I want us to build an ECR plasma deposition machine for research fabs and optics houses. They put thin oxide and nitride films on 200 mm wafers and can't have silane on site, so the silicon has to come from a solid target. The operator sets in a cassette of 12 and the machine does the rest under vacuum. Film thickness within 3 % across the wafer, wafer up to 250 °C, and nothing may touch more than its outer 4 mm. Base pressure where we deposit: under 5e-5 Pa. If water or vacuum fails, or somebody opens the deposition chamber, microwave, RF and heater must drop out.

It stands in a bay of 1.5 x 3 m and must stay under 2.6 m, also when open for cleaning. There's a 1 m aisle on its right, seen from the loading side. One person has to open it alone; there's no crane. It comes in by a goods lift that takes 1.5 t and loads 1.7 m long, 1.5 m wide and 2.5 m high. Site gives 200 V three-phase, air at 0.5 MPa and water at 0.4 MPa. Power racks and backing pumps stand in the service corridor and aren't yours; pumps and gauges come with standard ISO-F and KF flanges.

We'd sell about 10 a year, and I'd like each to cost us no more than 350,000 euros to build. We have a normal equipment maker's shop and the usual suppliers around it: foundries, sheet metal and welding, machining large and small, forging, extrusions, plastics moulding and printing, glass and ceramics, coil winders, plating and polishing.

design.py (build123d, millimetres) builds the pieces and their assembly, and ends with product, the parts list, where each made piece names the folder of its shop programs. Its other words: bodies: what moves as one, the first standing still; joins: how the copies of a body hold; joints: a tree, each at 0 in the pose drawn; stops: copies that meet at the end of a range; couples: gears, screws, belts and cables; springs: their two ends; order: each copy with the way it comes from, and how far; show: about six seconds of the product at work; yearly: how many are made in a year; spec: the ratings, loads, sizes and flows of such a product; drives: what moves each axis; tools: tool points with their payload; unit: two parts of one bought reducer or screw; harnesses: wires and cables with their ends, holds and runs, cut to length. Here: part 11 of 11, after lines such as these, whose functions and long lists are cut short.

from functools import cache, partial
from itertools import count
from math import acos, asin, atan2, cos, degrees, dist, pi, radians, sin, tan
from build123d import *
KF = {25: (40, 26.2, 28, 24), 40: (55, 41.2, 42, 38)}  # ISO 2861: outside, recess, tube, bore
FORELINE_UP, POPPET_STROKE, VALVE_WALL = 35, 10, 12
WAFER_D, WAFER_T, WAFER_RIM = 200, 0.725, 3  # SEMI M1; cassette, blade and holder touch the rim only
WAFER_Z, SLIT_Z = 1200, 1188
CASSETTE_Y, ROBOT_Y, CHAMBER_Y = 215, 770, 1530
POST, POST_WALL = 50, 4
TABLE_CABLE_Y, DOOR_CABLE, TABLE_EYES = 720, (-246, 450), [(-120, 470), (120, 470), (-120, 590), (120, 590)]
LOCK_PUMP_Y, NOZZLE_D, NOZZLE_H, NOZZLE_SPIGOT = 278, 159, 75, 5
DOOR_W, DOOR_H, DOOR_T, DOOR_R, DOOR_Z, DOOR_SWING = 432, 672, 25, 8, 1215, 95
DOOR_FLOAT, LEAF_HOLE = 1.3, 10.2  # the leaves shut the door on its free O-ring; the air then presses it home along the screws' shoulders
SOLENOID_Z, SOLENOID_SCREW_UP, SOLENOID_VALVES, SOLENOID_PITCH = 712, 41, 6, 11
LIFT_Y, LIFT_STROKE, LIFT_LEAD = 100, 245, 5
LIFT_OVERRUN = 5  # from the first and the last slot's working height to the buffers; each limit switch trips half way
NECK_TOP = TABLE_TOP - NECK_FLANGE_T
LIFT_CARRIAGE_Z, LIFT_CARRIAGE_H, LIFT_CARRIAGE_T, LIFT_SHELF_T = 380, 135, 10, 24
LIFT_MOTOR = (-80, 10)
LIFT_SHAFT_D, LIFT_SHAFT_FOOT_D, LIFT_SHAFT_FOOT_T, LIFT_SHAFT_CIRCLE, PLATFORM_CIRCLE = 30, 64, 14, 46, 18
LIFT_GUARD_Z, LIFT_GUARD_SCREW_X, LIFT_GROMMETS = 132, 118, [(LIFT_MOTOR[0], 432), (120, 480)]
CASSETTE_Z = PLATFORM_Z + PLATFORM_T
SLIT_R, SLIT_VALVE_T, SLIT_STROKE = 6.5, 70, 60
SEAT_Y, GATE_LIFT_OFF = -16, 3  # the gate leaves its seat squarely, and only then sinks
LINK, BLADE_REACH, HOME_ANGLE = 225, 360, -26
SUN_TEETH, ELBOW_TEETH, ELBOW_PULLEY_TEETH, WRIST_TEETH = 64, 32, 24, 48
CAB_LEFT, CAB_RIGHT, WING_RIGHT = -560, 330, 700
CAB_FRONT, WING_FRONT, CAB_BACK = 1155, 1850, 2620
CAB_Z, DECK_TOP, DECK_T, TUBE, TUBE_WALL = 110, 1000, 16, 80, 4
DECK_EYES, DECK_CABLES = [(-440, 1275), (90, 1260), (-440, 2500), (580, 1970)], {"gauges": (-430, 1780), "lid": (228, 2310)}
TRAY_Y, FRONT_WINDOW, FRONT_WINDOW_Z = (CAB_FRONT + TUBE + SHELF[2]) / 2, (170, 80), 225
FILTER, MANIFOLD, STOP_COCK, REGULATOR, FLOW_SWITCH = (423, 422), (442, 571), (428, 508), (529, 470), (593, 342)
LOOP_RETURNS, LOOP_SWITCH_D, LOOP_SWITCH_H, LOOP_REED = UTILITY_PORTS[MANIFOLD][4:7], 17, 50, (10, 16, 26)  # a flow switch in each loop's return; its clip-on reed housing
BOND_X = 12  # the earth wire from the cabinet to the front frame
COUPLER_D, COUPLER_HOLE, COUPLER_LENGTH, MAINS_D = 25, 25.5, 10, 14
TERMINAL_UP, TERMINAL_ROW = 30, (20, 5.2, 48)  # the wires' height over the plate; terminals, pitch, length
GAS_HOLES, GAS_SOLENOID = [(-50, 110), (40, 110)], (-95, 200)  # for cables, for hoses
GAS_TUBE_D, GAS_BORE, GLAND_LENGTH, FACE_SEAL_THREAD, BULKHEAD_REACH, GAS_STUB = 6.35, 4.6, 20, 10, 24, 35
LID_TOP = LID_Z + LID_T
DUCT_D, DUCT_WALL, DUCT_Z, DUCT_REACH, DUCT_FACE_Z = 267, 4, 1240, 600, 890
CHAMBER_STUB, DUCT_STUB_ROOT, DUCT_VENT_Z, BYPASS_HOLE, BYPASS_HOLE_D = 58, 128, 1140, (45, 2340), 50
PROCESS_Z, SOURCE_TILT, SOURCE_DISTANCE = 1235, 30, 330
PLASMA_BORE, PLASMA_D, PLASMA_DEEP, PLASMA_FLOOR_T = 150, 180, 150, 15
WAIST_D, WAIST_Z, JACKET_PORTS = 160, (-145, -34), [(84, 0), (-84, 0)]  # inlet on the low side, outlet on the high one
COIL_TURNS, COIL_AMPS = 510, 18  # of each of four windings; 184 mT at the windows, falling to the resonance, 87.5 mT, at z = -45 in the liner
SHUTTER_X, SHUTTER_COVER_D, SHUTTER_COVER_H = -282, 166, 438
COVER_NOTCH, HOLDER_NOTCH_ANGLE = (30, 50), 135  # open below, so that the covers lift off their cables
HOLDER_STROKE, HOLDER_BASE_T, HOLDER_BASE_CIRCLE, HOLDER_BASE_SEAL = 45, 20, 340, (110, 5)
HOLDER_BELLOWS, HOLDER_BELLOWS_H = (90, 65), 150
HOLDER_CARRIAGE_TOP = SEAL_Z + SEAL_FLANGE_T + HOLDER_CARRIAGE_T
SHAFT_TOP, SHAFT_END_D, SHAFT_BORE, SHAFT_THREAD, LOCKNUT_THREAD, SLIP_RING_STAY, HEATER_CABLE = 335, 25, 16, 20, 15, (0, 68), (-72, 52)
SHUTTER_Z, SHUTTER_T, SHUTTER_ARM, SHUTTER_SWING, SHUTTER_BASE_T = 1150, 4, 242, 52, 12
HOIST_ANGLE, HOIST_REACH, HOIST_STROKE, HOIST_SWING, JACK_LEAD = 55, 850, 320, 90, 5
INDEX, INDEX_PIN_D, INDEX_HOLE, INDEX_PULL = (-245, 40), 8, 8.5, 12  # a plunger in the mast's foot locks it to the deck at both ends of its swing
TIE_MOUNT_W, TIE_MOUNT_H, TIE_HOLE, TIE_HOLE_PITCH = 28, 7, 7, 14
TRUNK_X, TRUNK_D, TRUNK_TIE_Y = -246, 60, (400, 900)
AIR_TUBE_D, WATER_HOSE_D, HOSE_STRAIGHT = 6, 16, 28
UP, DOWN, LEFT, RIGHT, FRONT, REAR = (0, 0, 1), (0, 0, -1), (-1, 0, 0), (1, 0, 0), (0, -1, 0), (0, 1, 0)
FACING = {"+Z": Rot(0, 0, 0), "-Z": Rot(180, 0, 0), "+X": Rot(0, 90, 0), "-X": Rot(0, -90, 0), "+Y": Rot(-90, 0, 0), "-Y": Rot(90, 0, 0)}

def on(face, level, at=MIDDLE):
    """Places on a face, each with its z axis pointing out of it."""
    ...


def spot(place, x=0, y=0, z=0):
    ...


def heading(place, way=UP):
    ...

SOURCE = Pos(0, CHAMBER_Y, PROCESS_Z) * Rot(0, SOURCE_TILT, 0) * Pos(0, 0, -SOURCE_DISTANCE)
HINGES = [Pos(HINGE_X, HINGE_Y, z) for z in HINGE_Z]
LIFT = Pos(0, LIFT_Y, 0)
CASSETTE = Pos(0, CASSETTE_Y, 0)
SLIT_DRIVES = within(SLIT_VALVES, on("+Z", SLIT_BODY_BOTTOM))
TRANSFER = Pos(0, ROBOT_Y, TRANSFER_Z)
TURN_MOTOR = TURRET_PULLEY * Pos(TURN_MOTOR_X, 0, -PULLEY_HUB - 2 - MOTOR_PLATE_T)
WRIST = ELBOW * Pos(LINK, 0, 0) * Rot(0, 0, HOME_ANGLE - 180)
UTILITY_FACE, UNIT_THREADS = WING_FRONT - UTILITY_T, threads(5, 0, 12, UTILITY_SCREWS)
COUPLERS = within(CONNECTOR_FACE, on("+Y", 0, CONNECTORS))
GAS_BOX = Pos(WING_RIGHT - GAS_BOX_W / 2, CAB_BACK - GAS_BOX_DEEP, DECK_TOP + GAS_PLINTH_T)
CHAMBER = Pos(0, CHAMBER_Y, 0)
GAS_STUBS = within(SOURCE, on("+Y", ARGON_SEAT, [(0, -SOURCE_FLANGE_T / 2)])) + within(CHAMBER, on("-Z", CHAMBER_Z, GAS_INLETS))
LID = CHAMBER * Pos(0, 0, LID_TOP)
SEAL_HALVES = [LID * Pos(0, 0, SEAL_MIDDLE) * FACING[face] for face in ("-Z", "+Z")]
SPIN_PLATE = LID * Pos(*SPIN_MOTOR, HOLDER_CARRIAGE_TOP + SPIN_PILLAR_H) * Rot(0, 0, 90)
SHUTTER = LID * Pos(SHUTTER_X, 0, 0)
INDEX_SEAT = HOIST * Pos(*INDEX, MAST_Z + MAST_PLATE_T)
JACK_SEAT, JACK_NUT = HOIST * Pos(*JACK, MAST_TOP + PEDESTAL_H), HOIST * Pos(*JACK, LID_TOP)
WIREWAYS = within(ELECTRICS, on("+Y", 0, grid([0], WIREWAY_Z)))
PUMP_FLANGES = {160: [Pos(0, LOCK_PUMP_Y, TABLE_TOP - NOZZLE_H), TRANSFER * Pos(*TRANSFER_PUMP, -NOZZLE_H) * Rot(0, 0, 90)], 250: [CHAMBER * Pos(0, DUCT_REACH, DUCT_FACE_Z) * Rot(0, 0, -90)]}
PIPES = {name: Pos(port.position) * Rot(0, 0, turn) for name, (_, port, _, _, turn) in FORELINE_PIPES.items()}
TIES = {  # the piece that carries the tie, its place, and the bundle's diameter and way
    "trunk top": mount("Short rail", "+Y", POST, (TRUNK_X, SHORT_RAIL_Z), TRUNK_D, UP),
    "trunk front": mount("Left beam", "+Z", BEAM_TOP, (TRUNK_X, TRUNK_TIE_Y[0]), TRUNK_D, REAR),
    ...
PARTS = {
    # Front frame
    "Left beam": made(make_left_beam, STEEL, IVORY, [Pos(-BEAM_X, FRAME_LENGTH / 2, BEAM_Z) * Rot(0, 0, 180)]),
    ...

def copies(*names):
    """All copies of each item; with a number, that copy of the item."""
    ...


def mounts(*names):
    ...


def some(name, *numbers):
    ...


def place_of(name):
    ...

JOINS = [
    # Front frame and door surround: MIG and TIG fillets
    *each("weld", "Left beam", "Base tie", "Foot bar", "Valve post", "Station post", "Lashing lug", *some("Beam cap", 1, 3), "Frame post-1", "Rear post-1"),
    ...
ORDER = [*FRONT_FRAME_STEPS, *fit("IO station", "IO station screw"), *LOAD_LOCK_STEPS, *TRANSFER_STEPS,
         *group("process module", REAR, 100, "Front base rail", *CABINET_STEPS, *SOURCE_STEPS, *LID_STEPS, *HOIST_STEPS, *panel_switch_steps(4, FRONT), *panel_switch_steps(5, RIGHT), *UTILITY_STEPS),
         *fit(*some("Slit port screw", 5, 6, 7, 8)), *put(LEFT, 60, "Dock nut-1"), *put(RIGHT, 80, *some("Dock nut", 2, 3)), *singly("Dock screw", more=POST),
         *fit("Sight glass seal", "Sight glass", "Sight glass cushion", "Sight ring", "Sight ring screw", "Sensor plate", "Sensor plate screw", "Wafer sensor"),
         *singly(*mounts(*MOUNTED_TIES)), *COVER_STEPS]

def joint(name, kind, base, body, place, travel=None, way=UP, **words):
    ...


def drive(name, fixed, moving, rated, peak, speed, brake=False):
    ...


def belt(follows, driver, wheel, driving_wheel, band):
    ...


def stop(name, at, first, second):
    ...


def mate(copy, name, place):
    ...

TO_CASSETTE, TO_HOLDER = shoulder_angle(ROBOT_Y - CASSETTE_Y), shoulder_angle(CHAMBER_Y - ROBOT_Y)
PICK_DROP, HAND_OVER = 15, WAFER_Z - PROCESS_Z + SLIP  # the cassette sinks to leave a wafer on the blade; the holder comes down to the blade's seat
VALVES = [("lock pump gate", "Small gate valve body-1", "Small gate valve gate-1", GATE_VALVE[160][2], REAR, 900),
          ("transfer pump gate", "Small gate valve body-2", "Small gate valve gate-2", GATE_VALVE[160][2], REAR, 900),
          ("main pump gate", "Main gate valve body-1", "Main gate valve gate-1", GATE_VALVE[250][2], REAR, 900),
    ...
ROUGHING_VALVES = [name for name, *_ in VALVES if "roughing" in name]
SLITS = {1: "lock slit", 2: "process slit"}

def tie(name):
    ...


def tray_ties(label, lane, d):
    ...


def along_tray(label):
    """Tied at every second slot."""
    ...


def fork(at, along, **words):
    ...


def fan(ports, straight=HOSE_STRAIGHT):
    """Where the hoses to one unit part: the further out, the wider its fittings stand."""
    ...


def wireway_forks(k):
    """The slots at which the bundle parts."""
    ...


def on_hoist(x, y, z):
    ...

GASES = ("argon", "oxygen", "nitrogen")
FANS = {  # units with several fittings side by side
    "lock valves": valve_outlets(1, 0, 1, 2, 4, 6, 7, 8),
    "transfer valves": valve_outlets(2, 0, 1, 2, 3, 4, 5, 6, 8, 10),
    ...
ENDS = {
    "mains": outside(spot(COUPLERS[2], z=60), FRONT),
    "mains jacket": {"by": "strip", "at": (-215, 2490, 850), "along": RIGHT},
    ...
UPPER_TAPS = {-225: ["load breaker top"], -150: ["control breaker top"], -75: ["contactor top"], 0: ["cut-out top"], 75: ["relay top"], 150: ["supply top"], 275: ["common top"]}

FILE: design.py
LOWER_TAPS = {-325: ["main foot", "drive feed 1"], -225: ["load breaker foot"], -150: ["control breaker foot"], -125: ["J1"], -75: ["contactor foot"],
              0: ["cut-out foot"], 25: ["panel strip"], 75: ["relay foot"], 150: ["supply foot"], 200: ["drive feed 2"], 275: ["common foot"],
              350: ["field top", "panel earth"]}
WIREWAY_TAPS = {1: LOWER_TAPS, 2: UPPER_TAPS}  # x of a slot, and what its wires go to

HOLDS = {
    **{name: tie(name) for name in TIES},
    **{name: fan(ports) for name, ports in FANS.items()},
    "holder air": fan(FANS["holder air"]) | {"body": "lid"},
    "lower coil water": fan(FANS["lower coil water"], 2 * HOSE_STRAIGHT),
    "foreline tie": {"tie": "Transfer foreline-1", "at": spot(PIPES["Transfer foreline"], KF[25][2] / 2 + 5, z=-196), "along": UP},
    "deck fork": fork((*DECK_CABLES["gauges"], DECK_TOP), UP),
    **tray_ties("lock", -1, 22), **tray_ties("transfer", 0, 22), **tray_ties("air", 1, 8),
    **{f"wireway {k} at {x}": fork(spot(WIREWAYS[k - 1], x, z=TERMINAL_UP), RIGHT) for k in WIREWAY_TAPS for x in wireway_forks(k)},
    "mains gland": {"by": "Cable gland-1", "at": spot(COUPLERS[2], z=10), "along": REAR},
    **{f"box {job}": {"by": f"Cable gland-{k}", "at": spot(place_of(f"Cable gland-{k}"), z=10), "along": UP} for k, job in ((2, "inlet"), (3, "outlet"))},
    "lock window": fork((-110, 2390, 250), REAR),
    "transfer window": fork((-55, 2390, 280), REAR),
    "process window": fork((120, 2400, 270), REAR),
    "lid window": fork((420, 2390, 262), REAR),
    "trunk mouth": fork((TRUNK_X, POST + TIE_MOUNT_H + TRUNK_D / 2, 765), UP),
    "lock fork": fork((-105, 172, 735), RIGHT),
    "lock gate fork": fork((-110, 540, 722), REAR),
    "lift fork": fork((LIFT_GROMMETS[1][0] + 4, 110, LIFT_GROMMETS[1][1]), REAR),
    "riser fork": fork((TRUNK_X, 740, 610), UP),
    "valve fork": fork((TRUNK_X, 730, 800), UP),
    "table fork": fork((TRUNK_X, TABLE_CABLE_Y, 880), UP),
    "gas cable fork": fork(spot(GAS_BOX, -45, 150, 190), UP),
    "gas hose fork": fork(spot(GAS_BOX, *GAS_HOLES[1], 30), UP),
    "gas inlet fork": fork((90, 1850, 860), REAR),
    "source fork": fork((-20, 1800, 770), RIGHT),
    "coil fork": fork((10, 1620, 700), REAR),
    "cooling fork": fork((300, 1990, 470), RIGHT),
    "loop switch fork": fork((MANIFOLD[0], UTILITY_FACE + LOOP_SWITCH_H / 2, 650), UP),
    "microwave water fork": fork((-190, 2130, 400), REAR),
    "source water fork": fork((-10, 1530, 600), RIGHT),
    "main gate fork": fork((450, 2290, 846), REAR),
    "holder fork": fork((-130, 1652, LID_TOP + 34), heading(Rot(0, 0, HOLDER_NOTCH_ANGLE), RIGHT), body="lid"),
}

COLOURS = ("brown", "blue", "black", "white", "grey", "pink", "red", "violet")


def cable(kind, d, start, finish, nets, amps, pins=None):
    """pins: those at its start."""
    cores = [[net, str(pin), str(k), "green-yellow" if net == "PE" else COLOURS[k - 1], 0 if net == "PE" else amps] for k, (net, pin) in enumerate(zip(nets, pins or count(1)), 1)]
    return {"kind": kind, "d": d, "from": start, "to": finish, "cores": cores}


def servo_cable(axis, brake=False):
    """Power, encoder and brake in one jacket."""
    nets = [f"{axis} {core}" for core in ("U", "V", "W", "data+", "data-", *(("brake+", "brake-") if brake else ()))] + ["PE"]
    kind, d, amps = ("8x0.5", 7.5, 1.5) if brake else ("6x0.25", 6, 0.6)
    return cable(f"{kind} screened robot cable", d, f"{axis} drive", f"{axis} motor", nets, amps)


def signal_cables(start, *units, first=1):
    """Each unit's cores take the next free terminals."""
    pins, cables = count(first), []
    for unit_name in units:
        signals, d = next(kind for word, kind in SIGNALS.items() if word in unit_name)
        nets = [net if net in ("24V", "0V") else f"{unit_name} {net}" for net in signals]
        cables.append(cable(f"{len(nets)}x0.25 {'screened cable, white' if 'gauge' in unit_name else 'flex cable'}", d, start, unit_name, nets, 0.7 if "gauge" in unit_name else 0.3, pins))
    return cables


def heater_cables(start, finish):
    pairs = [[net, str(pin), str(pin), colour, 0.01] for pin, (net, colour) in enumerate(zip(THERMOCOUPLES, ("green", "white") * 2), 4)]
    return [cable("3x1.5 robot cable", 7.1, start, finish, ["heater", "D2", "PE"], 5), {"kind": "4x0.22 screened thermocouple flex cable", "d": 5, "from": start, "to": finish, "cores": pairs}]


def pump_cable(part):
    return {"kind": "turbo pump cable", "d": 10, "from": f"{part} pump coupler", "to": f"{part} pump", "amps": 8}


def hose(kind, d, start, finish, colour="blue"):
    return {"kind": f"{kind}, {colour}", "d": d, "from": start, "to": finish}


def ports_of(name):
    return [f"{name} {k + 1}" for k in range(len(FANS[name]))] if name in FANS else [name]


def air_tubes(valves, *actuators):
    ports = [port for name in actuators for port in ports_of(name)]
    return [hose("PU hose 6x4", AIR_TUBE_D, start, finish, "yellow") for start, finish in zip(ports_of(valves), ports)]


def water_loops(*loops):
    """Each goes from the manifold through its units, and back."""
    hoses = []
    for k, units in enumerate(loops, 1):
        ports = [f"manifold loops {k}", *[f"{name} water {port}" for name in units for port in (1, 2)], f"manifold loops {k + len(loops)}"]
        hoses += [hose("PU hose 8x5", 8, start, finish, "green") for start, finish in zip(ports[::2], ports[1::2])]
    return hoses


def water_link(name, start, *via):
    return harness(name, [[start, *via]], [hose("PU hose 12x8", 12, start, via[-1], "green")])


def bypass(part, d, *via):
    ends = f"{part} bypass", f"{part} branch"
    return harness(f"{part.title()} bypass", [[ends[0], *via, ends[1]]], [hose(f"corrugated 316L hose {d}x{d - 7} with KF25 flanges, rings and clamps", d, *ends, "grey")])


def ready_made(name, kind, d, amps, start, *via):
    return harness(name, [[start, *via]], [{"kind": kind, "d": d, "from": start, "to": via[-1], "amps": amps}])


def chain(net, size, amps, *pins):
    return [[net, start, finish, size, amps] for start, finish in zip(pins, pins[1:])]


def phases(label, size, amps, *ends, poles=(1, 2, 3)):
    return [wire for k in poles for wire in chain(f"{label}{k}", f"{size} mm2 black", amps, *[f"{name}.{k}" for name in ends])]


def magnet_wires(level, k):
    """Its two windings in series."""
    pins = [f"coil coupler.{k}", *[f"winding {n}.{lead}" for n in (k, k + 1) for lead in (1, 2)], f"coil coupler.{k + 1}"]
    return [[f"{level} coil{pole}", start, finish, "4 mm2 black", COIL_AMPS] for pole, start, finish in zip(("+", " link", "-"), pins[::2], pins[1::2])]


def covered(cover, *via):
    return {"via": list(via), "cover": cover}


def bundle(*via):
    return covered("ties", *via)


def wireway_runs(k):
    """Along the duct, and out through the slot before each unit."""
    taps, runs = WIREWAY_TAPS[k], []
    forks = wireway_forks(k)
    for left, right in zip(forks, forks[1:]):
        runs.append({"via": [f"wireway {k} at {left}", right - left, f"wireway {k} at {right}"], "in": f"Wireway-{k}"})
    for x, names in taps.items():
        nearest = min(forks, key=lambda at: abs(at - x))
        corner = [] if x == nearest else [spot(WIREWAYS[k - 1], x, z=TERMINAL_UP)]
        runs += [{"via": [f"wireway {k} at {nearest}", *corner, name], "dressed": True} for name in names]
    return runs


def stations_of(runs):
    return {station for run in runs for station in (run["via"] if isinstance(run, dict) else run) if isinstance(station, str)}


def harness(name, runs, cables=(), wires=(), after="Tie mount"):
    """As a rule laid when the tie mounts are on, before the covers."""
    fans = [unit_name for unit_name in FANS if unit_name in stations_of(runs)]
    runs = [*runs, *[[unit_name, round(1.015 * dist(HOLDS[unit_name]["at"], ENDS[port]["at"])), port] for unit_name in fans for port in ports_of(unit_name)]]
    stations = stations_of(runs)
    return {"name": name, "after": copies(after)[-1], "ends": {key: value for key, value in ENDS.items() if key in stations},
            "holds": {key: value for key, value in HOLDS.items() if key in stations}, "runs": runs, "cables": list(cables), "wires": list(wires)}


SIGNALS = {  # by a word in the unit's name: cores, and the cable's diameter
    "reeds": (("24V", "0V", "open", "shut"), 4.8), "sensor": (("24V", "0V", "on"), 4), "switch": (("24V", "0V", "on"), 4), "gauge": (("24V", "0V", "signal", "return"), 5.5),
    "solenoids": (("0V", *range(1, SOLENOID_VALVES + 1)), 5.8), "coil": (("on", "0V"), 4), "controller": (("24V", "0V", "set", "flow", "return"), 5.2)}
FEEDS = ["drive feed 1", "drive feed 2"]
NITROGEN_HOSE = "PFA hose 6.35x4.35"
CONTROL, EARTH = "0.5 mm2 dark blue", "1.5 mm2 green-yellow"
STOP_LOOP = [("FRONT_STOP", "J2.1", "right panel switch.1"), ("RIGHT_SHUT", "right panel switch.2", "utility panel switch.1"), ("UTILITY_SHUT", "utility panel switch.2", "wing panel switch.1"),
             ("WING_SHUT", "wing panel switch.2", "wing stop.1"), ("WING_STOP", "wing stop.2", "rear panel switch.1"),
             ("REAR_SHUT", "rear panel switch.2", "left panel switch.1"), ("PANELS_SHUT", "left panel switch.2", "left stop.1"), ("STOP", "left stop.2", "J2.2")]
WATER_LOOP = [("FEED", "J2.6", "loop switch 1.1"), ("TARGET_FLOW", "loop switch 1.2", "loop switch 2.1"), ("COIL_FLOW", "loop switch 2.2", "loop switch 3.1"), ("WATER", "loop switch 3.2", "J2.7")]
STATUS, STATUS_PINS = ("HEAT_ASK", "LOCK_FEED", "STOP_OK", "LID_OK", "WATER_OK", "VACUUM_OK", "DOOR_OK", "RELEASED"), (4, *range(6, 13))
STATION_BUS = ["24V", "0V", "bus+", "bus-"]
THERMOCOUPLES = ["control+", "control-", "limit+", "limit-"]

HARNESSES = [
    harness("Mains", [
        ["mains", 50, "mains gland", 171, "mains jacket"],
        ["mains jacket", 140, "main top"],
        ["mains jacket", 200, "earth"],
    ], [cable("4x6 cable", MAINS_D, "mains", "mains jacket", ["L1", "L2", "L3", "PE"], 12)],
        [*phases("L", 6, 12, "mains jacket", "main top"), *chain("PE", "6 mm2 green-yellow", 0, "mains jacket.4", "earth.1")]),

    harness("Frame earth", [["cabinet earth", 160, (BOND_X, CAB_FRONT, FRONT_WINDOW_Z - 15), "front frame earth"]], wires=chain("PE", "6 mm2 green-yellow", 0, "cabinet earth.1", "front frame earth.1")),

    harness("Upper wireway", wireway_runs(2), wires=[
        *phases("B", 1.5, 9, "load breaker top", "contactor top"), *phases("C", 1.5, 1.5, "control breaker top", "supply top", poles=(1, 3)),
        *chain("limited", "1.5 mm2 black", 5, "cut-out top.1", "relay top.1"), *chain("PE", EARTH, 0, "common top.17", "supply top.4"),
        *chain("24V", CONTROL, 0.1, "common top.2", "cut-out top.3"), *chain("0V", CONTROL, 0.3, "common top.9", "relay top.3", "cut-out top.4", "contactor top.4")]),

    harness("Lower wireway", [*wireway_runs(1), ["J1", 195, "status"]], [cable("8x0.25 cable", 6.3, "J1", "status", STATUS, 0.05, STATUS_PINS)], [
        *phases("M", 6, 12, "main foot", "load breaker foot"), *phases("M", 6, 1.5, "load breaker foot", "control breaker foot", poles=(1, 3)),
        *phases("D", 1.5, 4, "contactor foot", *FEEDS),
        *chain("D1", "1.5 mm2 black", 5, "contactor foot.1", "cut-out foot.1"), *chain("heater", "1.5 mm2 black", 5, "relay foot.1", "field top.1"),
        *chain("D2", "1.5 mm2 black", 5, "contactor foot.2", "field top.2"),
        *chain("PE", "2.5 mm2 green-yellow", 0, "panel earth.1", "common foot.20"), *chain("PE", EARTH, 0, "common foot.19", "field top.3"),
        *chain("PE", EARTH, 0, "common foot.18", *[f"{feed}.4" for feed in FEEDS[::-1]]),
        *chain("24V", "1.5 mm2 dark blue", 6, "supply foot.1", "common foot.1"), *chain("0V", "1.5 mm2 dark blue", 6, "supply foot.3", "common foot.9"),
        *[wire for net, first, pin in (("24V", 3, 1), ("0V", 10, 2)) for wire in (
            *chain(net, CONTROL, 0.3, f"common foot.{first}", f"J1.{pin}"), *chain(net, CONTROL, 3, f"common foot.{first + 1}", f"panel strip.{pin}"),
            *chain(net, CONTROL, 2, f"common foot.{first + 2}", *[f"{feed}.{pin + 4}" for feed in FEEDS[::-1]]))],
        *chain("RUN", CONTROL, 0.1, "J1.3", "contactor foot.4"), *chain("HEAT", CONTROL, 0.02, "J1.5", "relay foot.3"),
        *[[net, f"field top.{pin}", finish, f"0.22 mm2 {colour} PTFE", 0.01] for pin, (net, finish, colour) in enumerate(
            zip(THERMOCOUPLES, ("panel strip.3", "panel strip.4", "cut-out foot.3", "cut-out foot.4"), ("green", "white") * 2), 4)]]),

    *[ready_made(f"Motion bus {k}", "Cat6 screened patch cable", 5.5, 0.05, f"sequencer bus {k}", length, f"drive bus {k}") for k, length in enumerate((400, 200), 1)],

    harness("Release", [["J4", 585, (-10, 2490, 530), (-150, 2490, 560), (-260, 2450, 720), "release coupler"]],
            [cable("6x0.25 cable", 5.4, "J4", "release coupler", ["MW_A", "MW_B", "RF_A", "RF_B", "RELEASED", "0V"], 0.05)]),

    harness("Load lock", [
        ["lock window", 170, "lift drive"],
        ["lock window", 365, (-30, 2510, 270), (60, 2480, 360), "J3"],
        bundle("lock window", 180, *along_tray("lock"), 480, (-120, 1150, 215), "trunk rear"),
        ["lock tray 1", 450, (-170, 2330, 300), "lock pump tie", 405, (-350, 2400, 730), "lock pump coupler"],
        covered("conduit 45", "trunk rear", 502, "trunk front", 820, (TRUNK_X, 122, 196), "trunk top", 83, "trunk mouth"),
        ["trunk mouth", 520, (TRUNK_X, 150, 805), (TRUNK_X, 240, 760), (TRUNK_X, LOCK_PUMP_Y, 600), "lock pump"],
        bundle("trunk mouth", 395, (TRUNK_X, 160, 790), (-225, 200, 650), "guard tie"),
        ["guard tie", 250, (-100, 215, 440), (LIFT_MOTOR[0], 157, LIFT_GROMMETS[0][1]), "lift motor"],
        ["guard tie", 325, (-60, 170, 380), "sensor tie", 165, (LIFT_GROMMETS[1][0], 157, LIFT_GROMMETS[1][1]), "lift fork"],
        ["lift fork", 180, (126, 90, 440), "limit tie", 175, (130, 100, 250), "lift sensor 1"],
        ["lift fork", 150, "lift sensor 2"],
        ["lift fork", 185, (128, 45, 570), "lift sensor 3"],
        bundle("trunk mouth", 250, (-245, 130, 790), (-235, 185, 750), (-180, 185, 730), "lock fork"),
        ["lock fork", 115, "lock solenoids"],
        ["lock fork", 64, "lock valves"],
        bundle("lock fork", 225, (-130, 250, 725), "gate tie", 210, "lock gate fork"),
        bundle("gate tie", 385, (-165, 530, 590), "lock plug"),
        ["lock gate fork", 50, "lock gate air"],
        ["lock gate fork", 100, "lock gate reeds"],
        ["lock gate fork", 345, (-60, 540, 620), (70, 500, 570), "lock foreline air"],
        ["gate tie", 360, (*DOOR_CABLE, 800), (*DOOR_CABLE, 860), "door tie"],
        ["door tie", 235, "door switch 1"],
        ["door tie", 330, "front stop"],
        ["door tie", 215, "door riser tie", 210, "upper door tie", 150, "door switch 2"],
        bundle("lock fork", 306, (-40, 160, 735), (30, 160, 735), (120, 185, 750), "air rail"),
        ["air rail", 320, (245, 250, 735), (190, 295, 707), (130, 250, 707), "lock gauge"],
        ["air rail", 62, "door air"],
        ["air rail", 77, "door reeds"],
        ["air rail", 255, "isolation coil"],
        ["air rail", 590, (285, 200, 800), (300, 195, 980), (255, 190, 1110), "air wall"],
        ["air wall", 285, (260, 200, 1305), (370, 250, 1310), "vent air tie", 190, (395, 235, 1440), "vent air"],
        ["air wall", 280, (280, 200, 1370), (350, 230, 1415), "roughing air"],
    ], [servo_cable("lift", brake=True), pump_cable("lock"), cable("3x0.25 cable", 4, "J3", "door switch 1", ["FEED", "0V", "DOOR"], 0.05, (1, 3, 2)),
        cable("2x0.25 cable", 4, "J3", "front stop", ["FEED", "FRONT_STOP"], 0.05, (4, 5)),
        *signal_cables("lock plug", "door switch 2", "door reeds", "lift sensor 1", "lift sensor 2", "lift sensor 3", "lock gauge", "lock gate reeds", "isolation coil", "lock solenoids"),
        *air_tubes("lock valves", "door air", "vent air", "roughing air", "lock gate air", "lock foreline air")]),

    harness("Transfer", [
        ["transfer window", 165, "turn drive"],
        ["transfer window", 145, "reach drive"],
        ["transfer window", 360, (20, 2450, 290), (140, 2450, 290), "station strip"],
        bundle("transfer window", 195, *along_tray("transfer"), 435, (-70, 1150, 215), "beam tie"),
        ["transfer tray 1", 520, (-100, 2330, 330), "transfer pump tie", 370, (-300, 2400, 770), "transfer pump coupler"],
        ["transfer tray 7", 450, (-55, 1150, 240), "foreline tie", 420, "transfer pump"],
        ["beam tie", 750, (-60, 790, 200), (0, ROBOT_Y, 400), "reach motor"],
        bundle("beam tie", 470, (-215, 820, 225), "riser tie", 220, "riser fork", 200, "valve fork", 84, "table fork"),
        bundle("riser fork", 290, (-160, 660, 520), "transfer plug"),
        ["riser fork", 175, "turn motor"],
        ["riser fork", 265, "side rail tie", 325, (-200, 1045, 750), "transfer foreline air"],
        ["riser fork", 170, "transfer solenoids"],
        ["valve fork", 94, "transfer valves"],
        ["table fork", 185, "transfer gate air"],
        ["table fork", 190, "transfer gate reeds"],
        bundle("table fork", 295, "front slit tie"),
        ["front slit tie", 165, "lock slit air"],
        ["front slit tie", 215, "lock slit reeds"],
        ["table fork", 285, "gauge lead tie", 215, "transfer gauge"],
        ["table fork", 225, "table tie 1", 230, "table tie 2"],
        ["table tie 2", 205, "transfer roughing air"],
        ["table tie 2", 285, "transfer vent air"],
        ["table fork", 365, (-225, 860, 1030), "rear slit tie"],
        ["rear slit tie", 185, "process slit air"],
        ["rear slit tie", 160, "process slit reeds"],
        ["table fork", 315, (-325, ROBOT_Y, 1040), "chamber tie", 325, (-300, ROBOT_Y, 1295), "sensor lid tie"],
        ["sensor lid tie", 370, "wafer sensor 1"],
        ["sensor lid tie", 235, "wafer sensor 2"],
    ], [servo_cable("turn"), servo_cable("reach"), pump_cable("transfer"), cable("4x0.5 screened bus cable", 6.6, "station strip", "transfer plug", STATION_BUS, 2),
        *signal_cables("transfer plug", "lock slit reeds", "process slit reeds", "transfer gate reeds", "wafer sensor 1", "wafer sensor 2", "transfer gauge", "transfer solenoids",
                       first=len(STATION_BUS) + 1),
        *air_tubes("transfer valves", "lock slit air", "process slit air", "transfer gate air", "transfer foreline air", "transfer roughing air", "transfer vent air")]),

    harness("Process", [
        bundle("process window", 115, "process plug"),
        bundle("process window", 205, (40, 2440, 335), "J2"),
        bundle("process window", 275, "plate foot tie", 255, "plate head tie", 400, "rear deck tie", 375, "corner deck tie", 210, "left deck tie"),
        ["crossing tie", 200, "main gate fork"],
        bundle("plate head tie", 215, "crossing tie", 470, (420, 2400, 915), spot(GAS_BOX, *GAS_HOLES[0], -50), spot(GAS_BOX, *GAS_HOLES[0], 10), "gas cable tie", 155, "gas cable fork"),
        ["gas cable fork", 175, "gas solenoids"],
        ["gas cable fork", 130, "argon controller"],
        ["gas cable fork", 160, "oxygen controller"],
        ["gas cable fork", 205, "nitrogen controller"],
        ["main gate fork", 82, "main gate air"],
        ["main gate fork", 105, "main gate reeds"],
        bundle("process window", 110, "shelf tie", 265, "base rail tie", 335, (235, 1950, 205), "post foot tie", 190, "post tie"),
        bundle("post tie", 265, (235, 1870, 650), "process valves"),
        ["post tie", 250, (235, 1860, 630), "process solenoids"],
        ["post tie", 275, "main foreline air"],
        ["base rail tie", 340, (235, 1990, 230), "wing tie", 255, "flow switch"],
        covered("sleeve", "post tie", 225, "loop riser tie", 150, (CAB_RIGHT + TUBE / 2, WING_FRONT + TUBE + 20, 700), "loop switch tie", 80, "loop switch fork"),
        *[["loop switch fork", length, f"loop switch {k}"] for k, length in enumerate((60, 55, 60), 1)],
        covered("sleeve", "left deck tie", 255, (-455, 1870, 900), "left rail tie", 240, "button tie", 205, "left stop"),
        covered("sleeve", "main gate fork", 230, "wing stop"),
        covered("sleeve", "main gate fork", 230, "wing panel switch"),
        covered("sleeve", "left rail tie", 125, "left panel switch"),
        covered("sleeve", "rear deck tie", 150, "panel switch tie", 165, "rear panel switch"),
        covered("sleeve", "base rail tie", 330, "right switch tie", 118, "right panel switch"),
        covered("sleeve", "loop switch tie", 240, (435, 1878, 790), "utility panel switch"),
        bundle("left deck tie", 280, (-430, 1830, 915), "deck fork", 125, "gauge tie"),
        ["gauge tie", 305, (-470, 1450, 1020), "manometer"],
        ["gauge tie", 585, (-455, 1520, 1012), (-460, 1390, 1025), (-462, 1365, 1120), "ion gauge"],
        ["deck fork", 285, "shell tie", 345, (-390, 1660, 1380), "lid switch"],
        ["deck fork", 235, "bypass tie 1"],
        ["bypass tie 1", 340, "process vent air"],
        ["bypass tie 1", 460, "bypass tie 2", 290, "process roughing air"],
    ], [cable("3x0.25 cable", 4.3, "J2", "lid switch", ["FEED", "0V", "LID"], 0.05, (3, 5, 4)),
        cable("2x0.25 cable", 4, "process plug", "flow switch", ["24V", "return flow"], 0.05, (43, 44)), cable("3x0.25 cable, white", 4, "J2", "manometer", ["FEED", "0V", "VACUUM"], 0.1, (8, 10, 9)),
        cable("2x0.25 screened cable, white", 4, "manometer", "process plug", ["pressure", "pressure return"], 0.01, (4, 5)),
        *signal_cables("process plug", "ion gauge", "main gate reeds", "process solenoids", "gas solenoids", *[f"{gas} controller" for gas in GASES], first=3),
        *air_tubes("process valves", "main gate air", "main foreline air", "process roughing air", "process vent air")],
        [[net, start, finish, CONTROL, 0.05] for net, start, finish in STOP_LOOP + WATER_LOOP]),

    harness("Main pump", [["main pump", 500, (-150, 2320, 600), (-260, 2400, 700), "main pump coupler"]], [pump_cable("main")]),

    # A slack length up to the mast takes the swing; a standing loop from the mast to the terminal box takes the hoist.
    harness("Lid", [
        ["lid window", 175, "spin drive"],
        ["lid window", 155, "shutter drive"],
        ["lid window", 150, "jack drive"],
        ["lid window", 190, "field foot"],
        bundle("lid window", 400, "lid plate tie", 370, (240, 2320, 840), "rail tie"),
        ["rail tie", 190, "holder air tie 1", 200, "holder air tie 2", 285, "holder valve"],
        covered("braid", "rail tie", 750, "mast tie", 775, on_hoist(-200, 135, 1900), "box tie"),
        ["mast tie", 390, "jack tie", 230, "jack motor"],
        ["box tie", 255, on_hoist(-400, 110, 1510), "box inlet", 140, "box foot"],
        bundle("box tie", 440, on_hoist(-420, 150, 1490), "lid tie"),
        ["lid tie", 265, on_hoist(-560, 100, 1500), "box outlet", 315, on_hoist(-520, 0, 1720), "box top"],
        bundle("lid tie", 255, (-175, 1740, 1485), (-150, 1680, 1490), "holder fork"),
        ["holder fork", 380, spot(LID, *HEATER_CABLE, HOLDER_CARRIAGE_TOP), "slip ring"],
        ["holder fork", 56, "holder air"],
        ["holder fork", 77, "holder reeds"],
        ["holder fork", 365, (-150, 1540, 1510), (-110, 1430, 1560), "spin motor"],
        ["lid tie", 280, "shutter tie", 440, (SHUTTER_X, 1595, 1510), "shutter motor"],
    ], [servo_cable("spin"), servo_cable("shutter"), servo_cable("jack", brake=True), *heater_cables("field foot", "box foot"), *heater_cables("box top", "slip ring"),
        *signal_cables("field foot", "holder reeds", first=8), *air_tubes("holder valve", "holder air")]),

    harness("Air supply", [["house air", 106, "house air tie", 430, "air rail tie 1", 190, "air rail tie 2", 435, (560, 1990, 300), "regulator inlet"]], [hose("PU hose 10x6.5", 10, "house air", "regulator inlet")]),

    harness("Air mains", [
        ["regulator outlet", 205, "gas tee"],
        ["gas tee", 215, "air post tie", 300, "rear tee"],
        ["gas tee", 525, (500, 2330, 730), "gas air tie", 670, (475, 2420, 940), spot(GAS_BOX, GAS_HOLES[0][0] - 10, GAS_HOLES[0][1]), spot(GAS_BOX, -140, 130, 260), "gas air"],
        ["rear tee", 390, "process air"],
        ["rear tee", 455, "air tray 4", 300, "air tray 6", 150, "air tray 7", 270, (-20, 1150, 205), "air beam tie", 310, "air tee tie", 90, "front tee"],
        ["front tee", 420, (-160, 660, 210), "air riser tie", 290, (-255, 710, 600), "transfer air"],
        ["front tee", 265, (-145, 620, 130), "air main tie 1", 280, "air main tie 2", 255, "air front tie 1", 230, "air front tie 2", 195, "lock air"],
    ], [hose("PU hose 8x5", 8, start, finish) for start, finish in (
        ("regulator outlet", "gas tee"), ("gas tee", "gas air"), ("gas tee", "rear tee"), ("rear tee", "process air"), ("rear tee", "front tee"), ("front tee", "transfer air"), ("front tee", "lock air"))]),

    harness("Vent gas", [
        ["house nitrogen", 485, "gas post tie", 415, "vent tee"],
        ["vent tee", 105, "gas side tie", 445, "gas chamber tie", 550, "vent gas"],
        ["vent tee", 250, "transfer vent gas"],
    ], [hose(NITROGEN_HOSE, 6.35, "vent tee", finish, "white") for finish in ("house nitrogen", "vent gas", "transfer vent gas")]),
    harness("Process vent gas", [["rear nitrogen", 240, "nitrogen tie", 490, "process vent gas"]], [hose(NITROGEN_HOSE, 6.35, "rear nitrogen", "process vent gas", "white")]),
    bypass("transfer", 20, 630, (175, 865, 800)),
    bypass("process", 32, 1160, (*BYPASS_HOLE, DECK_TOP), (170, 2320, 720), (390, 2220, 540)),

    harness("Water supply", [["filter inlet", 550, (448, 1940, 415), (455, 2030, 290), (460, 2000, 130), "water", 555, (455, 1750, 75), (350, 1680, 25), "house water"]],
            [hose("PVC hose 16x10", WATER_HOSE_D, "house water", "filter inlet", "grey")]),
    water_link("Filtered water", "filter outlet", 435, (460, 1960, 430), (440, 1960, 510), "cock inlet"),
    water_link("Feed water", "cock outlet", 435, (430, 1985, 525), (510, 1985, 535), "manifold inlet") | {"after": "Loop flow switch-3"},
    harness("Cooling", [
        bundle("manifold loops", 235, (420, 2025, 565), "cooling fork", 255, (225, 1920, 410), "cooling post tie", 325, "cooling matcher tie", 175, "source water fork"),
        ["cooling fork", 335, (100, 1900, 490), "turbo water"],
        ["cooling fork", 360, (100, 2010, 440), "cooling pump tie", 205, "microwave water fork"],
        ["microwave water fork", 112, "isolator water"],
        ["microwave water fork", 205, "magnetron water"],
        ["source water fork", 125, "lower coil water"],
        ["source water fork", 150, "upper coil water"],
        ["source water fork", 305, spot(SOURCE, 150, 90, -200), "jacket water 1"],
        ["source water fork", 575, spot(SOURCE, 120, 95, -257), spot(SOURCE, 0, 140, -257), spot(SOURCE, -80, 125, -225), "jacket water 2"],
        ["cooling matcher tie", 392, (45, 1590, 680), (45, 1630, 820), "target water"],
    ], water_loops(["jacket", "target"], ["lower coil", "upper coil"], ["turbo", "magnetron", "isolator"])),
    water_link("Return water", "manifold outlet", 450, (580, 2010, 560), "meter inlet"),
    water_link("Drain", "meter outlet", 330, "drain rail tie 2", 190, "drain rail tie 1", 385, "drain tie", 105, "house drain"),
    harness("Process gas", [
        ["argon outlet", 200, "gas hose fork"],
        ["oxygen outlet", 190, "gas hose fork"],
        ["nitrogen outlet", 200, "gas hose fork"],
        bundle("gas hose fork", 265, (555, 2470, 925), "gas deck tie", 590, (480, 2020, 930), "gas rail tie", 240, "gas inlet fork"),
        ["gas inlet fork", 330, "argon inlet"],
        ["gas inlet fork", 295, "oxygen inlet"],
        ["gas inlet fork", 245, "nitrogen inlet"],
    ], [hose("corrugated 316L hose 10x6 with 1/4 face seal nuts", 10, f"{gas} outlet", f"{gas} inlet", "grey") for gas in GASES]),
    *[harness(f"{gas.title()} valves", [[f"{gas} valve", reach, f"{gas} tee"], [f"{gas} tee", 150, f"{gas} inlet air"], [f"{gas} tee", 135, f"{gas} outlet air"]],
              [hose("PU hose 4x2.5", 4, f"{gas} tee", f"{gas} {job}", "yellow") for job in ("valve", "inlet air", "outlet air")]) for gas, reach in zip(GASES, (170, 220, 280))],
    harness("Source", [
        covered("sleeve", "coil coupler", 315, "source rail tie"),
        ["tuning coupler", 345, "source rail tie"],
        ["RF coupler", 390, "source rail tie"],
        ["source rail tie", 440, "tuner"],
        bundle("source rail tie", 130, "source bend tie", 400, (-440, 2000, 890), "source deck tie", 340, "source fork", 210, "coil fork"),
        ["source fork", 215, "matcher input"],
        ["source fork", 200, "matcher"],
        covered("sleeve", "coil fork", 160, "winding 1"),
        covered("sleeve", "coil fork", 145, "winding 2"),
        covered("sleeve", "coil fork", 305, "winding 3"),
        covered("sleeve", "coil fork", 250, "winding 4"),
        ["coil fork", 160, "thermostat 1"],
        ["coil fork", 220, "thermostat 2"],
    ], [*[cable("2x0.25 cable", 4, "coil coupler", f"thermostat {k}", [f"coil {k} cool A", f"coil {k} cool B"], 0.05, count(3 + 2 * k)) for k in (1, 2)],
        *[cable("4x0.5 screened cable", 6, "tuning coupler", name, [f"{name} {core}" for core in ("24V", "0V", "A", "B")], 1.5, count(first)) for name, first in (("tuner", 1), ("matcher", 5))],
        {"kind": "RG213 coax with N plugs", "d": 10.3, "from": "RF coupler", "to": "matcher input", "amps": 4.5}], magnet_wires("upper", 1) + magnet_wires("lower", 3)),
    ready_made("Target", "RG393 coax with HN plugs", 9.9, 12, "matcher output", 415, (130, 1265, 830), "target"),
    ready_made("Magnetron", "high voltage cable 5 kV with filament pair", 12, 10, "magnetron coupler", 315, "magnetron"),
    harness("Heater", [covered("braid", "heater", 490, "slip ring rotor")], after="Holder hub screw", wires=[
        [net, f"slip ring rotor.{pin}", f"heater.{pin}", f"{size} PTFE", amps] for pin, (net, size, amps) in enumerate([
            ("heater", "0.75 mm2 brown", 5), ("D2", "0.75 mm2 blue", 5), ("PE", "0.75 mm2 green-yellow", 0),
            *[(net, f"0.14 mm2 {colour}", 0.01) for net, colour in zip(THERMOCOUPLES, ("green", "white") * 2)]], 1)]),
]

product = {
    "name": "ECR plasma deposition system",
    "yearly": 10,
    "pieces": {part.get("name", item): part["piece"] for item, part in PARTS.items()},
    "bodies": {
        "frame": copies("Left beam"),
        "door leaves": copies("Hinge leaf", "Drive pin", "Hinge pin", "Hinge bearing inner ring", "Hinge shim", "Knuckle set screw", "Door actuator pinion", "Pinion set screw"),
        "door": copies("Door", "Door pane seal", "Door pane", "Pane cushion", "Window frame", "Window frame screw", "Hinge leaf screw", "Door flag", "Door flag screw", "Door knob"),
        "cassette": copies("Lift carriage", "Lift block", "Lift block screw", "Lift ball nut", "Lift nut screw", "Lift shaft", "Lift shaft screw", "Cassette platform", "Platform screw",
                           "Cassette pin", "Cassette plate", "Cassette comb", "Cassette stop bar", "Cassette screw", *copies("Wafer")[:-1]),
        "lift screw": copies("Lift ball screw", "Lift bearing inner ring", "Lift pulley-2", "Lift pulley set screw-2"),
        "lift rotor": copies("Lift motor shaft", "Lift pulley-1", "Lift pulley set screw-1"),
        **{f"{name} slide": [f"Slit drive slide-{k}"] for k, name in SLITS.items()},
        **{f"{name} gate": copies(f"Slit gate-{k}", f"Slit gate seal-{k}", f"Slit drive rods-{k}", *some("Slit gate screw", 2 * k - 1, 2 * k)) for k, name in SLITS.items()},
        "turret": copies("Robot outer shaft", "Turret pulley", "Turret cup", "Turret cup screw", "Reach motor plate", "Reach plate screw", "Reach motor case", "Reach motor screw", "Shoulder pulley", "Shoulder pulley screw"),
        "turn rotor": copies("Turn motor shaft", "Turn pulley", "Turn pulley set screw"),
        "upper arm": copies("Robot inner shaft", "Reach motor shaft", "Reach coupling", "Reach coupling set screw", "Upper arm", "Upper arm lid", "Upper arm lid screw", "Upper arm belt",
                            "Upper arm idler", "Upper arm idler screw", "Elbow post", "Elbow post screw", "Elbow bearing inner ring", "Elbow pulley", "Elbow pulley set screw"),
        "forearm": copies("Forearm", "Forearm screw", "Elbow hub", "Elbow bearing outer ring", "Forearm lid", "Forearm lid screw", "Forearm belt", "Forearm idler", "Forearm idler screw",
                          "Wrist bearing inner ring", "Wrist washer", "Wrist screw"),
        "blade": copies("Robot blade", "Robot blade screw", "Wrist hub", "Wrist bearing outer ring"),
        "mast": copies("Mast tube", "Mast foot", "Mast head", "Rail pad", "Mast bearing outer ring", "Hoist rail", "Hoist rail screw", "Hoist buffer", "Jack pedestal", "Jack case", "Jack motor",
                       "Jack case screw", "Mast cover", "Mast cover screw", "Index plunger body", *mounts("mast tie", "jack tie")),
        "index pin": copies("Index plunger pin"),
        "jack screw": copies("Jack screw"),
        "lid": copies("Chamber lid", "Lid switch key", "Lid guide", "Lid guide screw", "Hoist carriage", "Hoist arm", "Lid pad", "Lid pad screw", "Levelling screw", "Nut pad", "Jack nut", "Jack nut screw", "Hoist block", "Hoist block screw",
                      "Terminal box pillar", "Terminal box floor", "Terminal box wall", "Terminal box screw", "Terminal box cap", "Terminal cap screw",
                      "Short DIN rail-2", "Box rail screw", "Terminal row-3", *some("Cable gland", 2, 3), *some("Gland nut", 10, 11), *mounts("box tie", "lid tie", "shutter tie"),
                      "Holder base", "Holder base seal", "Holder base screw", "Holder bellows", "Guide shaft", "Holder cylinder case", "Holder cylinder screw", "Holder cover", "Holder cover top", "Cover window", "Holder cover screw",
                      "Shutter feedthrough housing", "Shutter feedthrough seal", "Shutter feedthrough screw", "Shutter base", "Shutter base screw", "Shutter motor pillar", "Shutter motor plate",
                      "Shutter plate screw", "Shutter motor case", "Shutter motor screw", "Shutter cover", "Shutter cover top", "Shutter cover screw"),
        "holder carriage": copies("Holder carriage", "Holder bellows flange", "Seal housing", "Seal housing O-ring", "Seal housing screw", "Holder bearing outer ring", "Seal spacer", "Pole ring", "Pole O-ring",
                                  "Seal magnet", "Seal cap", "Seal cap screw", "Ball bush", "Ball bush screw", "Holder cylinder rod", "Holder rod screw", "Spin motor pillar", "Spin motor plate",
                                  "Spin plate screw", "Spin motor case", "Spin motor screw", "Spin belt", "Slip ring stator", "Slip ring pillar", "Slip ring screw"),
        "holder": copies("Holder shaft", "Holder bearing inner ring", "Shaft locknut", "Holder pulley", "Holder pulley set screw", "Slip ring rotor", "Slip ring seal", "Holder disc", "Holder hub screw",
                         "Wafer holder", "Heater", "Holder disc screw", copies("Wafer")[-1]),
        "spin rotor": copies("Spin motor shaft", "Spin motor pulley", "Spin motor pulley set screw"),
        "shutter": copies("Shutter shaft", "Shutter blade", "Shutter blade screw", "Shutter coupling", "Shutter coupling set screw", "Shutter motor shaft"),
        **{name: [moving] for name, _, moving, *_ in VALVES},
    },
    "joins": JOINS,

    "joints": [
        joint("door", "hinge", "frame", "door leaves", HINGES[0], [0, DOOR_SWING], after={"door float": DOOR_FLOAT}),
        joint("door float", "slide", "door leaves", "door", place_of("Hinge leaf screw-1"), [0, DOOR_FLOAT], holds_by="load"),
        joint("cassette lift", "slide", "frame", "cassette", place_of("Lift carriage-1"), [0, LIFT_STROKE]),
        joint("lift screw", "hinge", "frame", "lift screw", place_of("Lift ball screw-1")),
        joint("lift rotor", "hinge", "frame", "lift rotor", place_of("Lift motor shaft-1"), way=DOWN),
        *[joint(name, "slide", "frame", f"{name} slide", SLIT_DRIVES[k - 1], [0, SLIT_STROKE], DOWN, after={f"{name} lift-off": GATE_LIFT_OFF}) for k, name in SLITS.items()],
        *[joint(f"{name} lift-off", "slide", f"{name} slide", f"{name} gate", SLIT_DRIVES[k - 1], [0, GATE_LIFT_OFF], REAR) for k, name in SLITS.items()],
        joint("robot turn", "hinge", "frame", "turret", TRANSFER, [-170, 190]),
        joint("turn rotor", "hinge", "frame", "turn rotor", TURN_MOTOR),
        joint("robot reach", "hinge", "turret", "upper arm", place_of("Upper arm-1"), [0, TO_HOLDER], after={"process slit lift-off": GATE_LIFT_OFF, "process slit": SLIT_STROKE}),
        joint("elbow", "hinge", "upper arm", "forearm", place_of("Elbow hub-1"), [-2 * TO_HOLDER, 0]),
        joint("wrist", "hinge", "forearm", "blade", place_of("Wrist hub-1"), [0, TO_HOLDER]),
        joint("lid swing", "hinge", "frame", "mast", place_of("Mast foot-1"), [0, HOIST_SWING], after={"lid hoist": HOIST_STROKE, "swing lock": INDEX_PULL}, holds_by=copies("Index plunger pin", "Deck")),
        joint("swing lock", "slide", "mast", "index pin", INDEX_SEAT, [0, INDEX_PULL], holds_by="hand"),
        joint("lid hoist", "slide", "mast", "lid", JACK_NUT, [0, HOIST_STROKE]),
        joint("jack screw", "hinge", "mast", "jack screw", JACK_SEAT),
        joint("holder lift", "slide", "lid", "holder carriage", place_of("Holder carriage-1"), [-HOLDER_STROKE, 0]),
        joint("holder spin", "hinge", "holder carriage", "holder", SEAL_HALVES[1]),
        joint("spin rotor", "hinge", "holder carriage", "spin rotor", SPIN_PLATE),
        joint("shutter", "hinge", "lid", "shutter", SHUTTER, [0, SHUTTER_SWING]),
        *[joint(name, "slide", "frame", name, place_of(moving), [0, stroke], way) for name, _, moving, stroke, way, _ in VALVES],
    ],
    "stops": [
        stop("door float", 0, "Door", "Lock flange"),
        stop("door float", DOOR_FLOAT, "Door", "Hinge leaf-1"),
        stop("cassette lift", 0, "Lift carriage", "Lift lower buffer"),
        stop("cassette lift", LIFT_STROKE, "Lift carriage", "Lift upper buffer"),
        stop("lid hoist", 0, "Chamber lid", "Chamber flange"),
        stop("lid hoist", HOIST_STROKE, "Hoist carriage", "Hoist buffer"),
        *[stop("swing lock", at, "Index plunger pin", "Index plunger body") for at in (0, INDEX_PULL)],
        *[stop("lid swing", at, "Mast foot", "Swing stop pin") for at in (0, HOIST_SWING)],
    ],
    "couples": [
        {"follows": "lift screw", "drive": "cassette lift", "ratio": -360 / LIFT_LEAD, "between": copies("Lift ball screw", "Lift ball nut"), "unit": True},
        {"follows": "jack screw", "drive": "lid hoist", "ratio": -360 / JACK_LEAD, "between": copies("Jack screw", "Jack nut"), "unit": True},
        belt("lift rotor", "lift screw", "Lift pulley-1", "Lift pulley-2", "Lift belt"),
        belt("turn rotor", "robot turn", "Turn pulley", "Turret pulley", "Turn belt"),
        # Each link carries its belt round a pulley that stands still, so the next link turns against it.
        belt("elbow", "robot reach", "Elbow hub", "Shoulder pulley", "Upper arm belt") | {"ratio": -SUN_TEETH / ELBOW_TEETH},
        belt("wrist", "elbow", "Wrist hub", "Elbow pulley", "Forearm belt") | {"ratio": -ELBOW_PULLEY_TEETH / WRIST_TEETH},
        belt("spin rotor", "holder spin", "Spin motor pulley", "Holder pulley", "Spin belt"),
    ],
    "springs": [
        {"copy": "Lift bellows-1", "from": ["frame", spot(LIFT, z=NECK_TOP)], "to": ["cassette", spot(LIFT, z=LIFT_CARRIAGE_Z + LIFT_SHAFT_FOOT_T)]},
        {"copy": "Holder bellows-1", "from": ["lid", spot(LID, z=HOLDER_BASE_T)], "to": ["holder carriage", spot(LID, z=HOLDER_BASE_T + HOLDER_BELLOWS_H)]},
    ],
    "drives": [
        drive("door", "Door actuator case", "Door actuator pinion", 9, 9, 30),
        drive("cassette lift", "Lift motor case", "Lift motor shaft", 700, 2000, 50, brake=True),
        *[drive(name, f"Slit drive case-{k}", f"Slit drive slide-{k}", 600, 600, 60, brake=True) for k, name in SLITS.items()],
        *[drive(f"{name} lift-off", f"Slit drive slide-{k}", f"Slit drive rods-{k}", 4000, 4000, 8, brake=True) for k, name in SLITS.items()],
        drive("robot turn", "Turn motor case", "Turn motor shaft", 12, 20, 90),
        drive("robot reach", "Reach motor case", "Reach motor shaft", 5, 10, 60),
        drive("lid hoist", "Jack case", "Jack screw", 5000, 8000, 5, brake=True),
        drive("holder lift", "Holder cylinder case", "Holder cylinder rod", 980, 980, 30, brake=True),
        drive("holder spin", "Spin motor case", "Spin motor shaft", 5, 10, 120),
        drive("shutter", "Shutter motor case", "Shutter motor shaft", 2.5, 5, 90),
        *[drive(name, fixed, moving, force, force, 80) for name, fixed, moving, _, _, force in VALVES],
    ],
    "tools": [
        {"on": "Robot blade-1", "at": spot(WRIST, y=BLADE_REACH, z=WAFER_Z), "payload_kg": 0.3},
        {"on": "Wafer holder-1", "at": spot(CHAMBER, z=PROCESS_Z), "payload_kg": 0.3},
        {"on": "Cassette platform-1", "at": spot(CASSETTE, z=CASSETTE_Z), "payload_kg": 4},
    ],
    # Supplies
    #   200 V, three phases, 30 A, from the power rack by "Mains" to Main breaker; then by the wireways
    #     Branch breaker-1, Safety contactor: two three-axis Servo drives (4 A); Heater cut-out, Heater relay, Heater (5 A, by "Lid" and the slip ring)
    #     Branch breaker-2: Power supply
    #   24 V 10 A, from Power supply: Sequencer, IO station (by the bus cable in "Transfer"), Interlock board, the drives' logic and brakes, solenoids, Isolation valve, gauges, sensors, switches
    #   From the racks' own supplies, at the couplers: three turbo pumps (8 A each); by "Source" two Magnet coils (18 A, 1.1 kW each; a Coil thermostat on each stops its supply) and RF matcher (1 kW),
    #     which feeds the Backing ring by "Target"; by "Magnetron" the Magnetron head (1 kW)
    #   Air at 0.5 MPa, by "Air supply", Air regulator and "Air mains" to the Solenoid blocks; nitrogen by "Vent gas" and "Process vent gas"
    #   Rough vacuum, from the backing pumps by the forelines; past the shut pump gates by "Transfer bypass" and "Process bypass"
    #   Water, 8 l/min at 0.4 MPa: "Water supply", stop cock, filter, Water manifold; by "Cooling" in three loops (jacket and target; both coils;
    #     turbo pump, magnetron and isolator), each through a Loop flow switch; back by "Return water", Flow switch and "Drain"
    #   Argon, oxygen and nitrogen: Gas bulkheads, valve, mass flow controller and valve in the Gas box; by "Process gas" to the source and the chamber's floor
    # Servo drive, solenoid valve, or input of the IO station (front unit) or Sequencer (process module), and the harness that reaches it
    #   "Load lock": lift motor and brake; door, vent, roughing, pump gate and foreline valves; Isolation valve; three Lift sensors, Door switches, Lock gauge, Stop box, reeds
    #   "Transfer": turn and reach motors; both slit gates; pump gate, foreline, roughing and vent valves; two Wafer sensors, Transfer gauge, reeds
    #   "Process": pump gate, foreline, roughing and vent valves; Ion gauge, Manometer, Lid switch, Flow switch, three Loop flow switches, two Stop buttons, five Panel switches, reeds
    #   "Lid": spin and shutter motors, Jack motor and brake; holder cylinder and its reeds; Heater and its two thermocouples
    # Interlock board: Stop box, Stop buttons and Panel switches, in one loop, drop Safety contactor;
    #   with Lid switch, the Loop flow switches in series and the Manometer's set point it releases Heater, and microwave, RF and the coils' supplies by "Release"
    "harnesses": HARNESSES,
    "order": ORDER,
    "show": [
        {"move": {"door float": DOOR_FLOAT}, "seconds": 0.1},
        {"move": {"door": DOOR_SWING}, "seconds": 0.6},
        {"move": {"cassette lift": LIFT_STROKE - LIFT_OVERRUN}, "seconds": 0.5},
        {"move": {"door": 0}, "seconds": 0.5},
        {"move": {"door float": 0, **dict.fromkeys(ROUGHING_VALVES, POPPET_STROKE), "robot turn": 180}, "seconds": 0.3},
        {"move": {**{name: 0 if name in ROUGHING_VALVES else stroke for name, _, _, stroke, *_ in VALVES}, "lock slit lift-off": GATE_LIFT_OFF}, "seconds": 0.2},
        {"move": {"lock slit": SLIT_STROKE}, "seconds": 0.1},
        {"move": {"robot reach": TO_CASSETTE}, "seconds": 0.3},
        {"move": {"cassette lift": LIFT_STROKE - LIFT_OVERRUN - PICK_DROP}, "seconds": 0.2},
        {"move": {"robot reach": 0}, "seconds": 0.3},
        {"move": {"robot turn": 0, "lock slit": 0}, "seconds": 0.3},
        {"move": {"lock slit lift-off": 0, "process slit lift-off": GATE_LIFT_OFF}, "seconds": 0.1},
        {"move": {"process slit": SLIT_STROKE}, "seconds": 0.1},
        {"move": {"robot reach": TO_HOLDER}, "seconds": 0.3},
        {"move": {"holder lift": HAND_OVER}, "seconds": 0.2},
        {"move": {"holder lift": 0}, "seconds": 0.2},
        {"move": {"robot reach": 0}, "seconds": 0.3},
        {"move": {"process slit": 0}, "seconds": 0.1},
        {"move": {"process slit lift-off": 0, "shutter": SHUTTER_SWING}, "seconds": 0.2},
        {"move": {"holder spin": 360}, "seconds": 0.5, "steady": True},
        {"move": {"shutter": 0, "main pump gate": 0}, "seconds": 0.2},
        {"move": {"lid hoist": HOIST_STROKE, "swing lock": INDEX_PULL}, "seconds": 0.6},
        {"move": {"lid swing": HOIST_SWING}, "seconds": 0.6},
        {"move": {"swing lock": 0}, "seconds": 0.1},
    ],
    "spec": {
        "grams": 1800000,
        "volts": 200, "watts": 9000, "wafer": WAFER_D, "mbar": 3e-7, "range_c": [20, 300], "rpm": 20, "meets": ["Ar", "N2", "O2 plasma"],
        "hot": {"Heater-1": 450},
        "vacuum": copies("Lock floor", "Transfer chamber", "Chamber shell", "Plasma chamber"),
        "flows": [
            {"of": "water", "bar": 4, "bore": 6, **{mouth: spot(SOURCE, *port, -PLASMA_DEEP) for mouth, port in zip(("in", "out"), JACKET_PORTS)}},
            *[{"of": gas, "bar": 0.1, "bore": 4, "in": spot(stub, z=GAS_STUB - 2), "out": spot(CHAMBER, y=DUCT_REACH, z=DUCT_FACE_Z + 20)} for gas, stub in zip(GASES, GAS_STUBS)],
        ],
        "mates": [
            mate("Pump flange-1", "ISO-F250 flange", PUMP_FLANGES[250][0] * FACING["-Z"]),
            mate("Lock nozzle-1", "ISO-F160 flange", PUMP_FLANGES[160][0] * FACING["-Z"]),
            mate("Transfer nozzle-1", "ISO-F160 flange", PUMP_FLANGES[160][1] * FACING["-Z"]),
            *[mate(copy, "KF25 flange", place_of(copy)) for copy in copies("Lock gauge stub", "Roughing stub", "Vent stub", "Transfer gauge stub", "Ion gauge stub", "Manometer stub", "RF stub")],
            *[mate(copy, "slit 200", place_of(copy) * on("-Y", -SLIT_VALVE_T / 2)[0]) for copy in copies("Slit valve body")],
            mate("Wafer holder-1", "wafer pocket 200", CHAMBER * Pos(0, 0, PROCESS_Z)),
        ],
    },
}
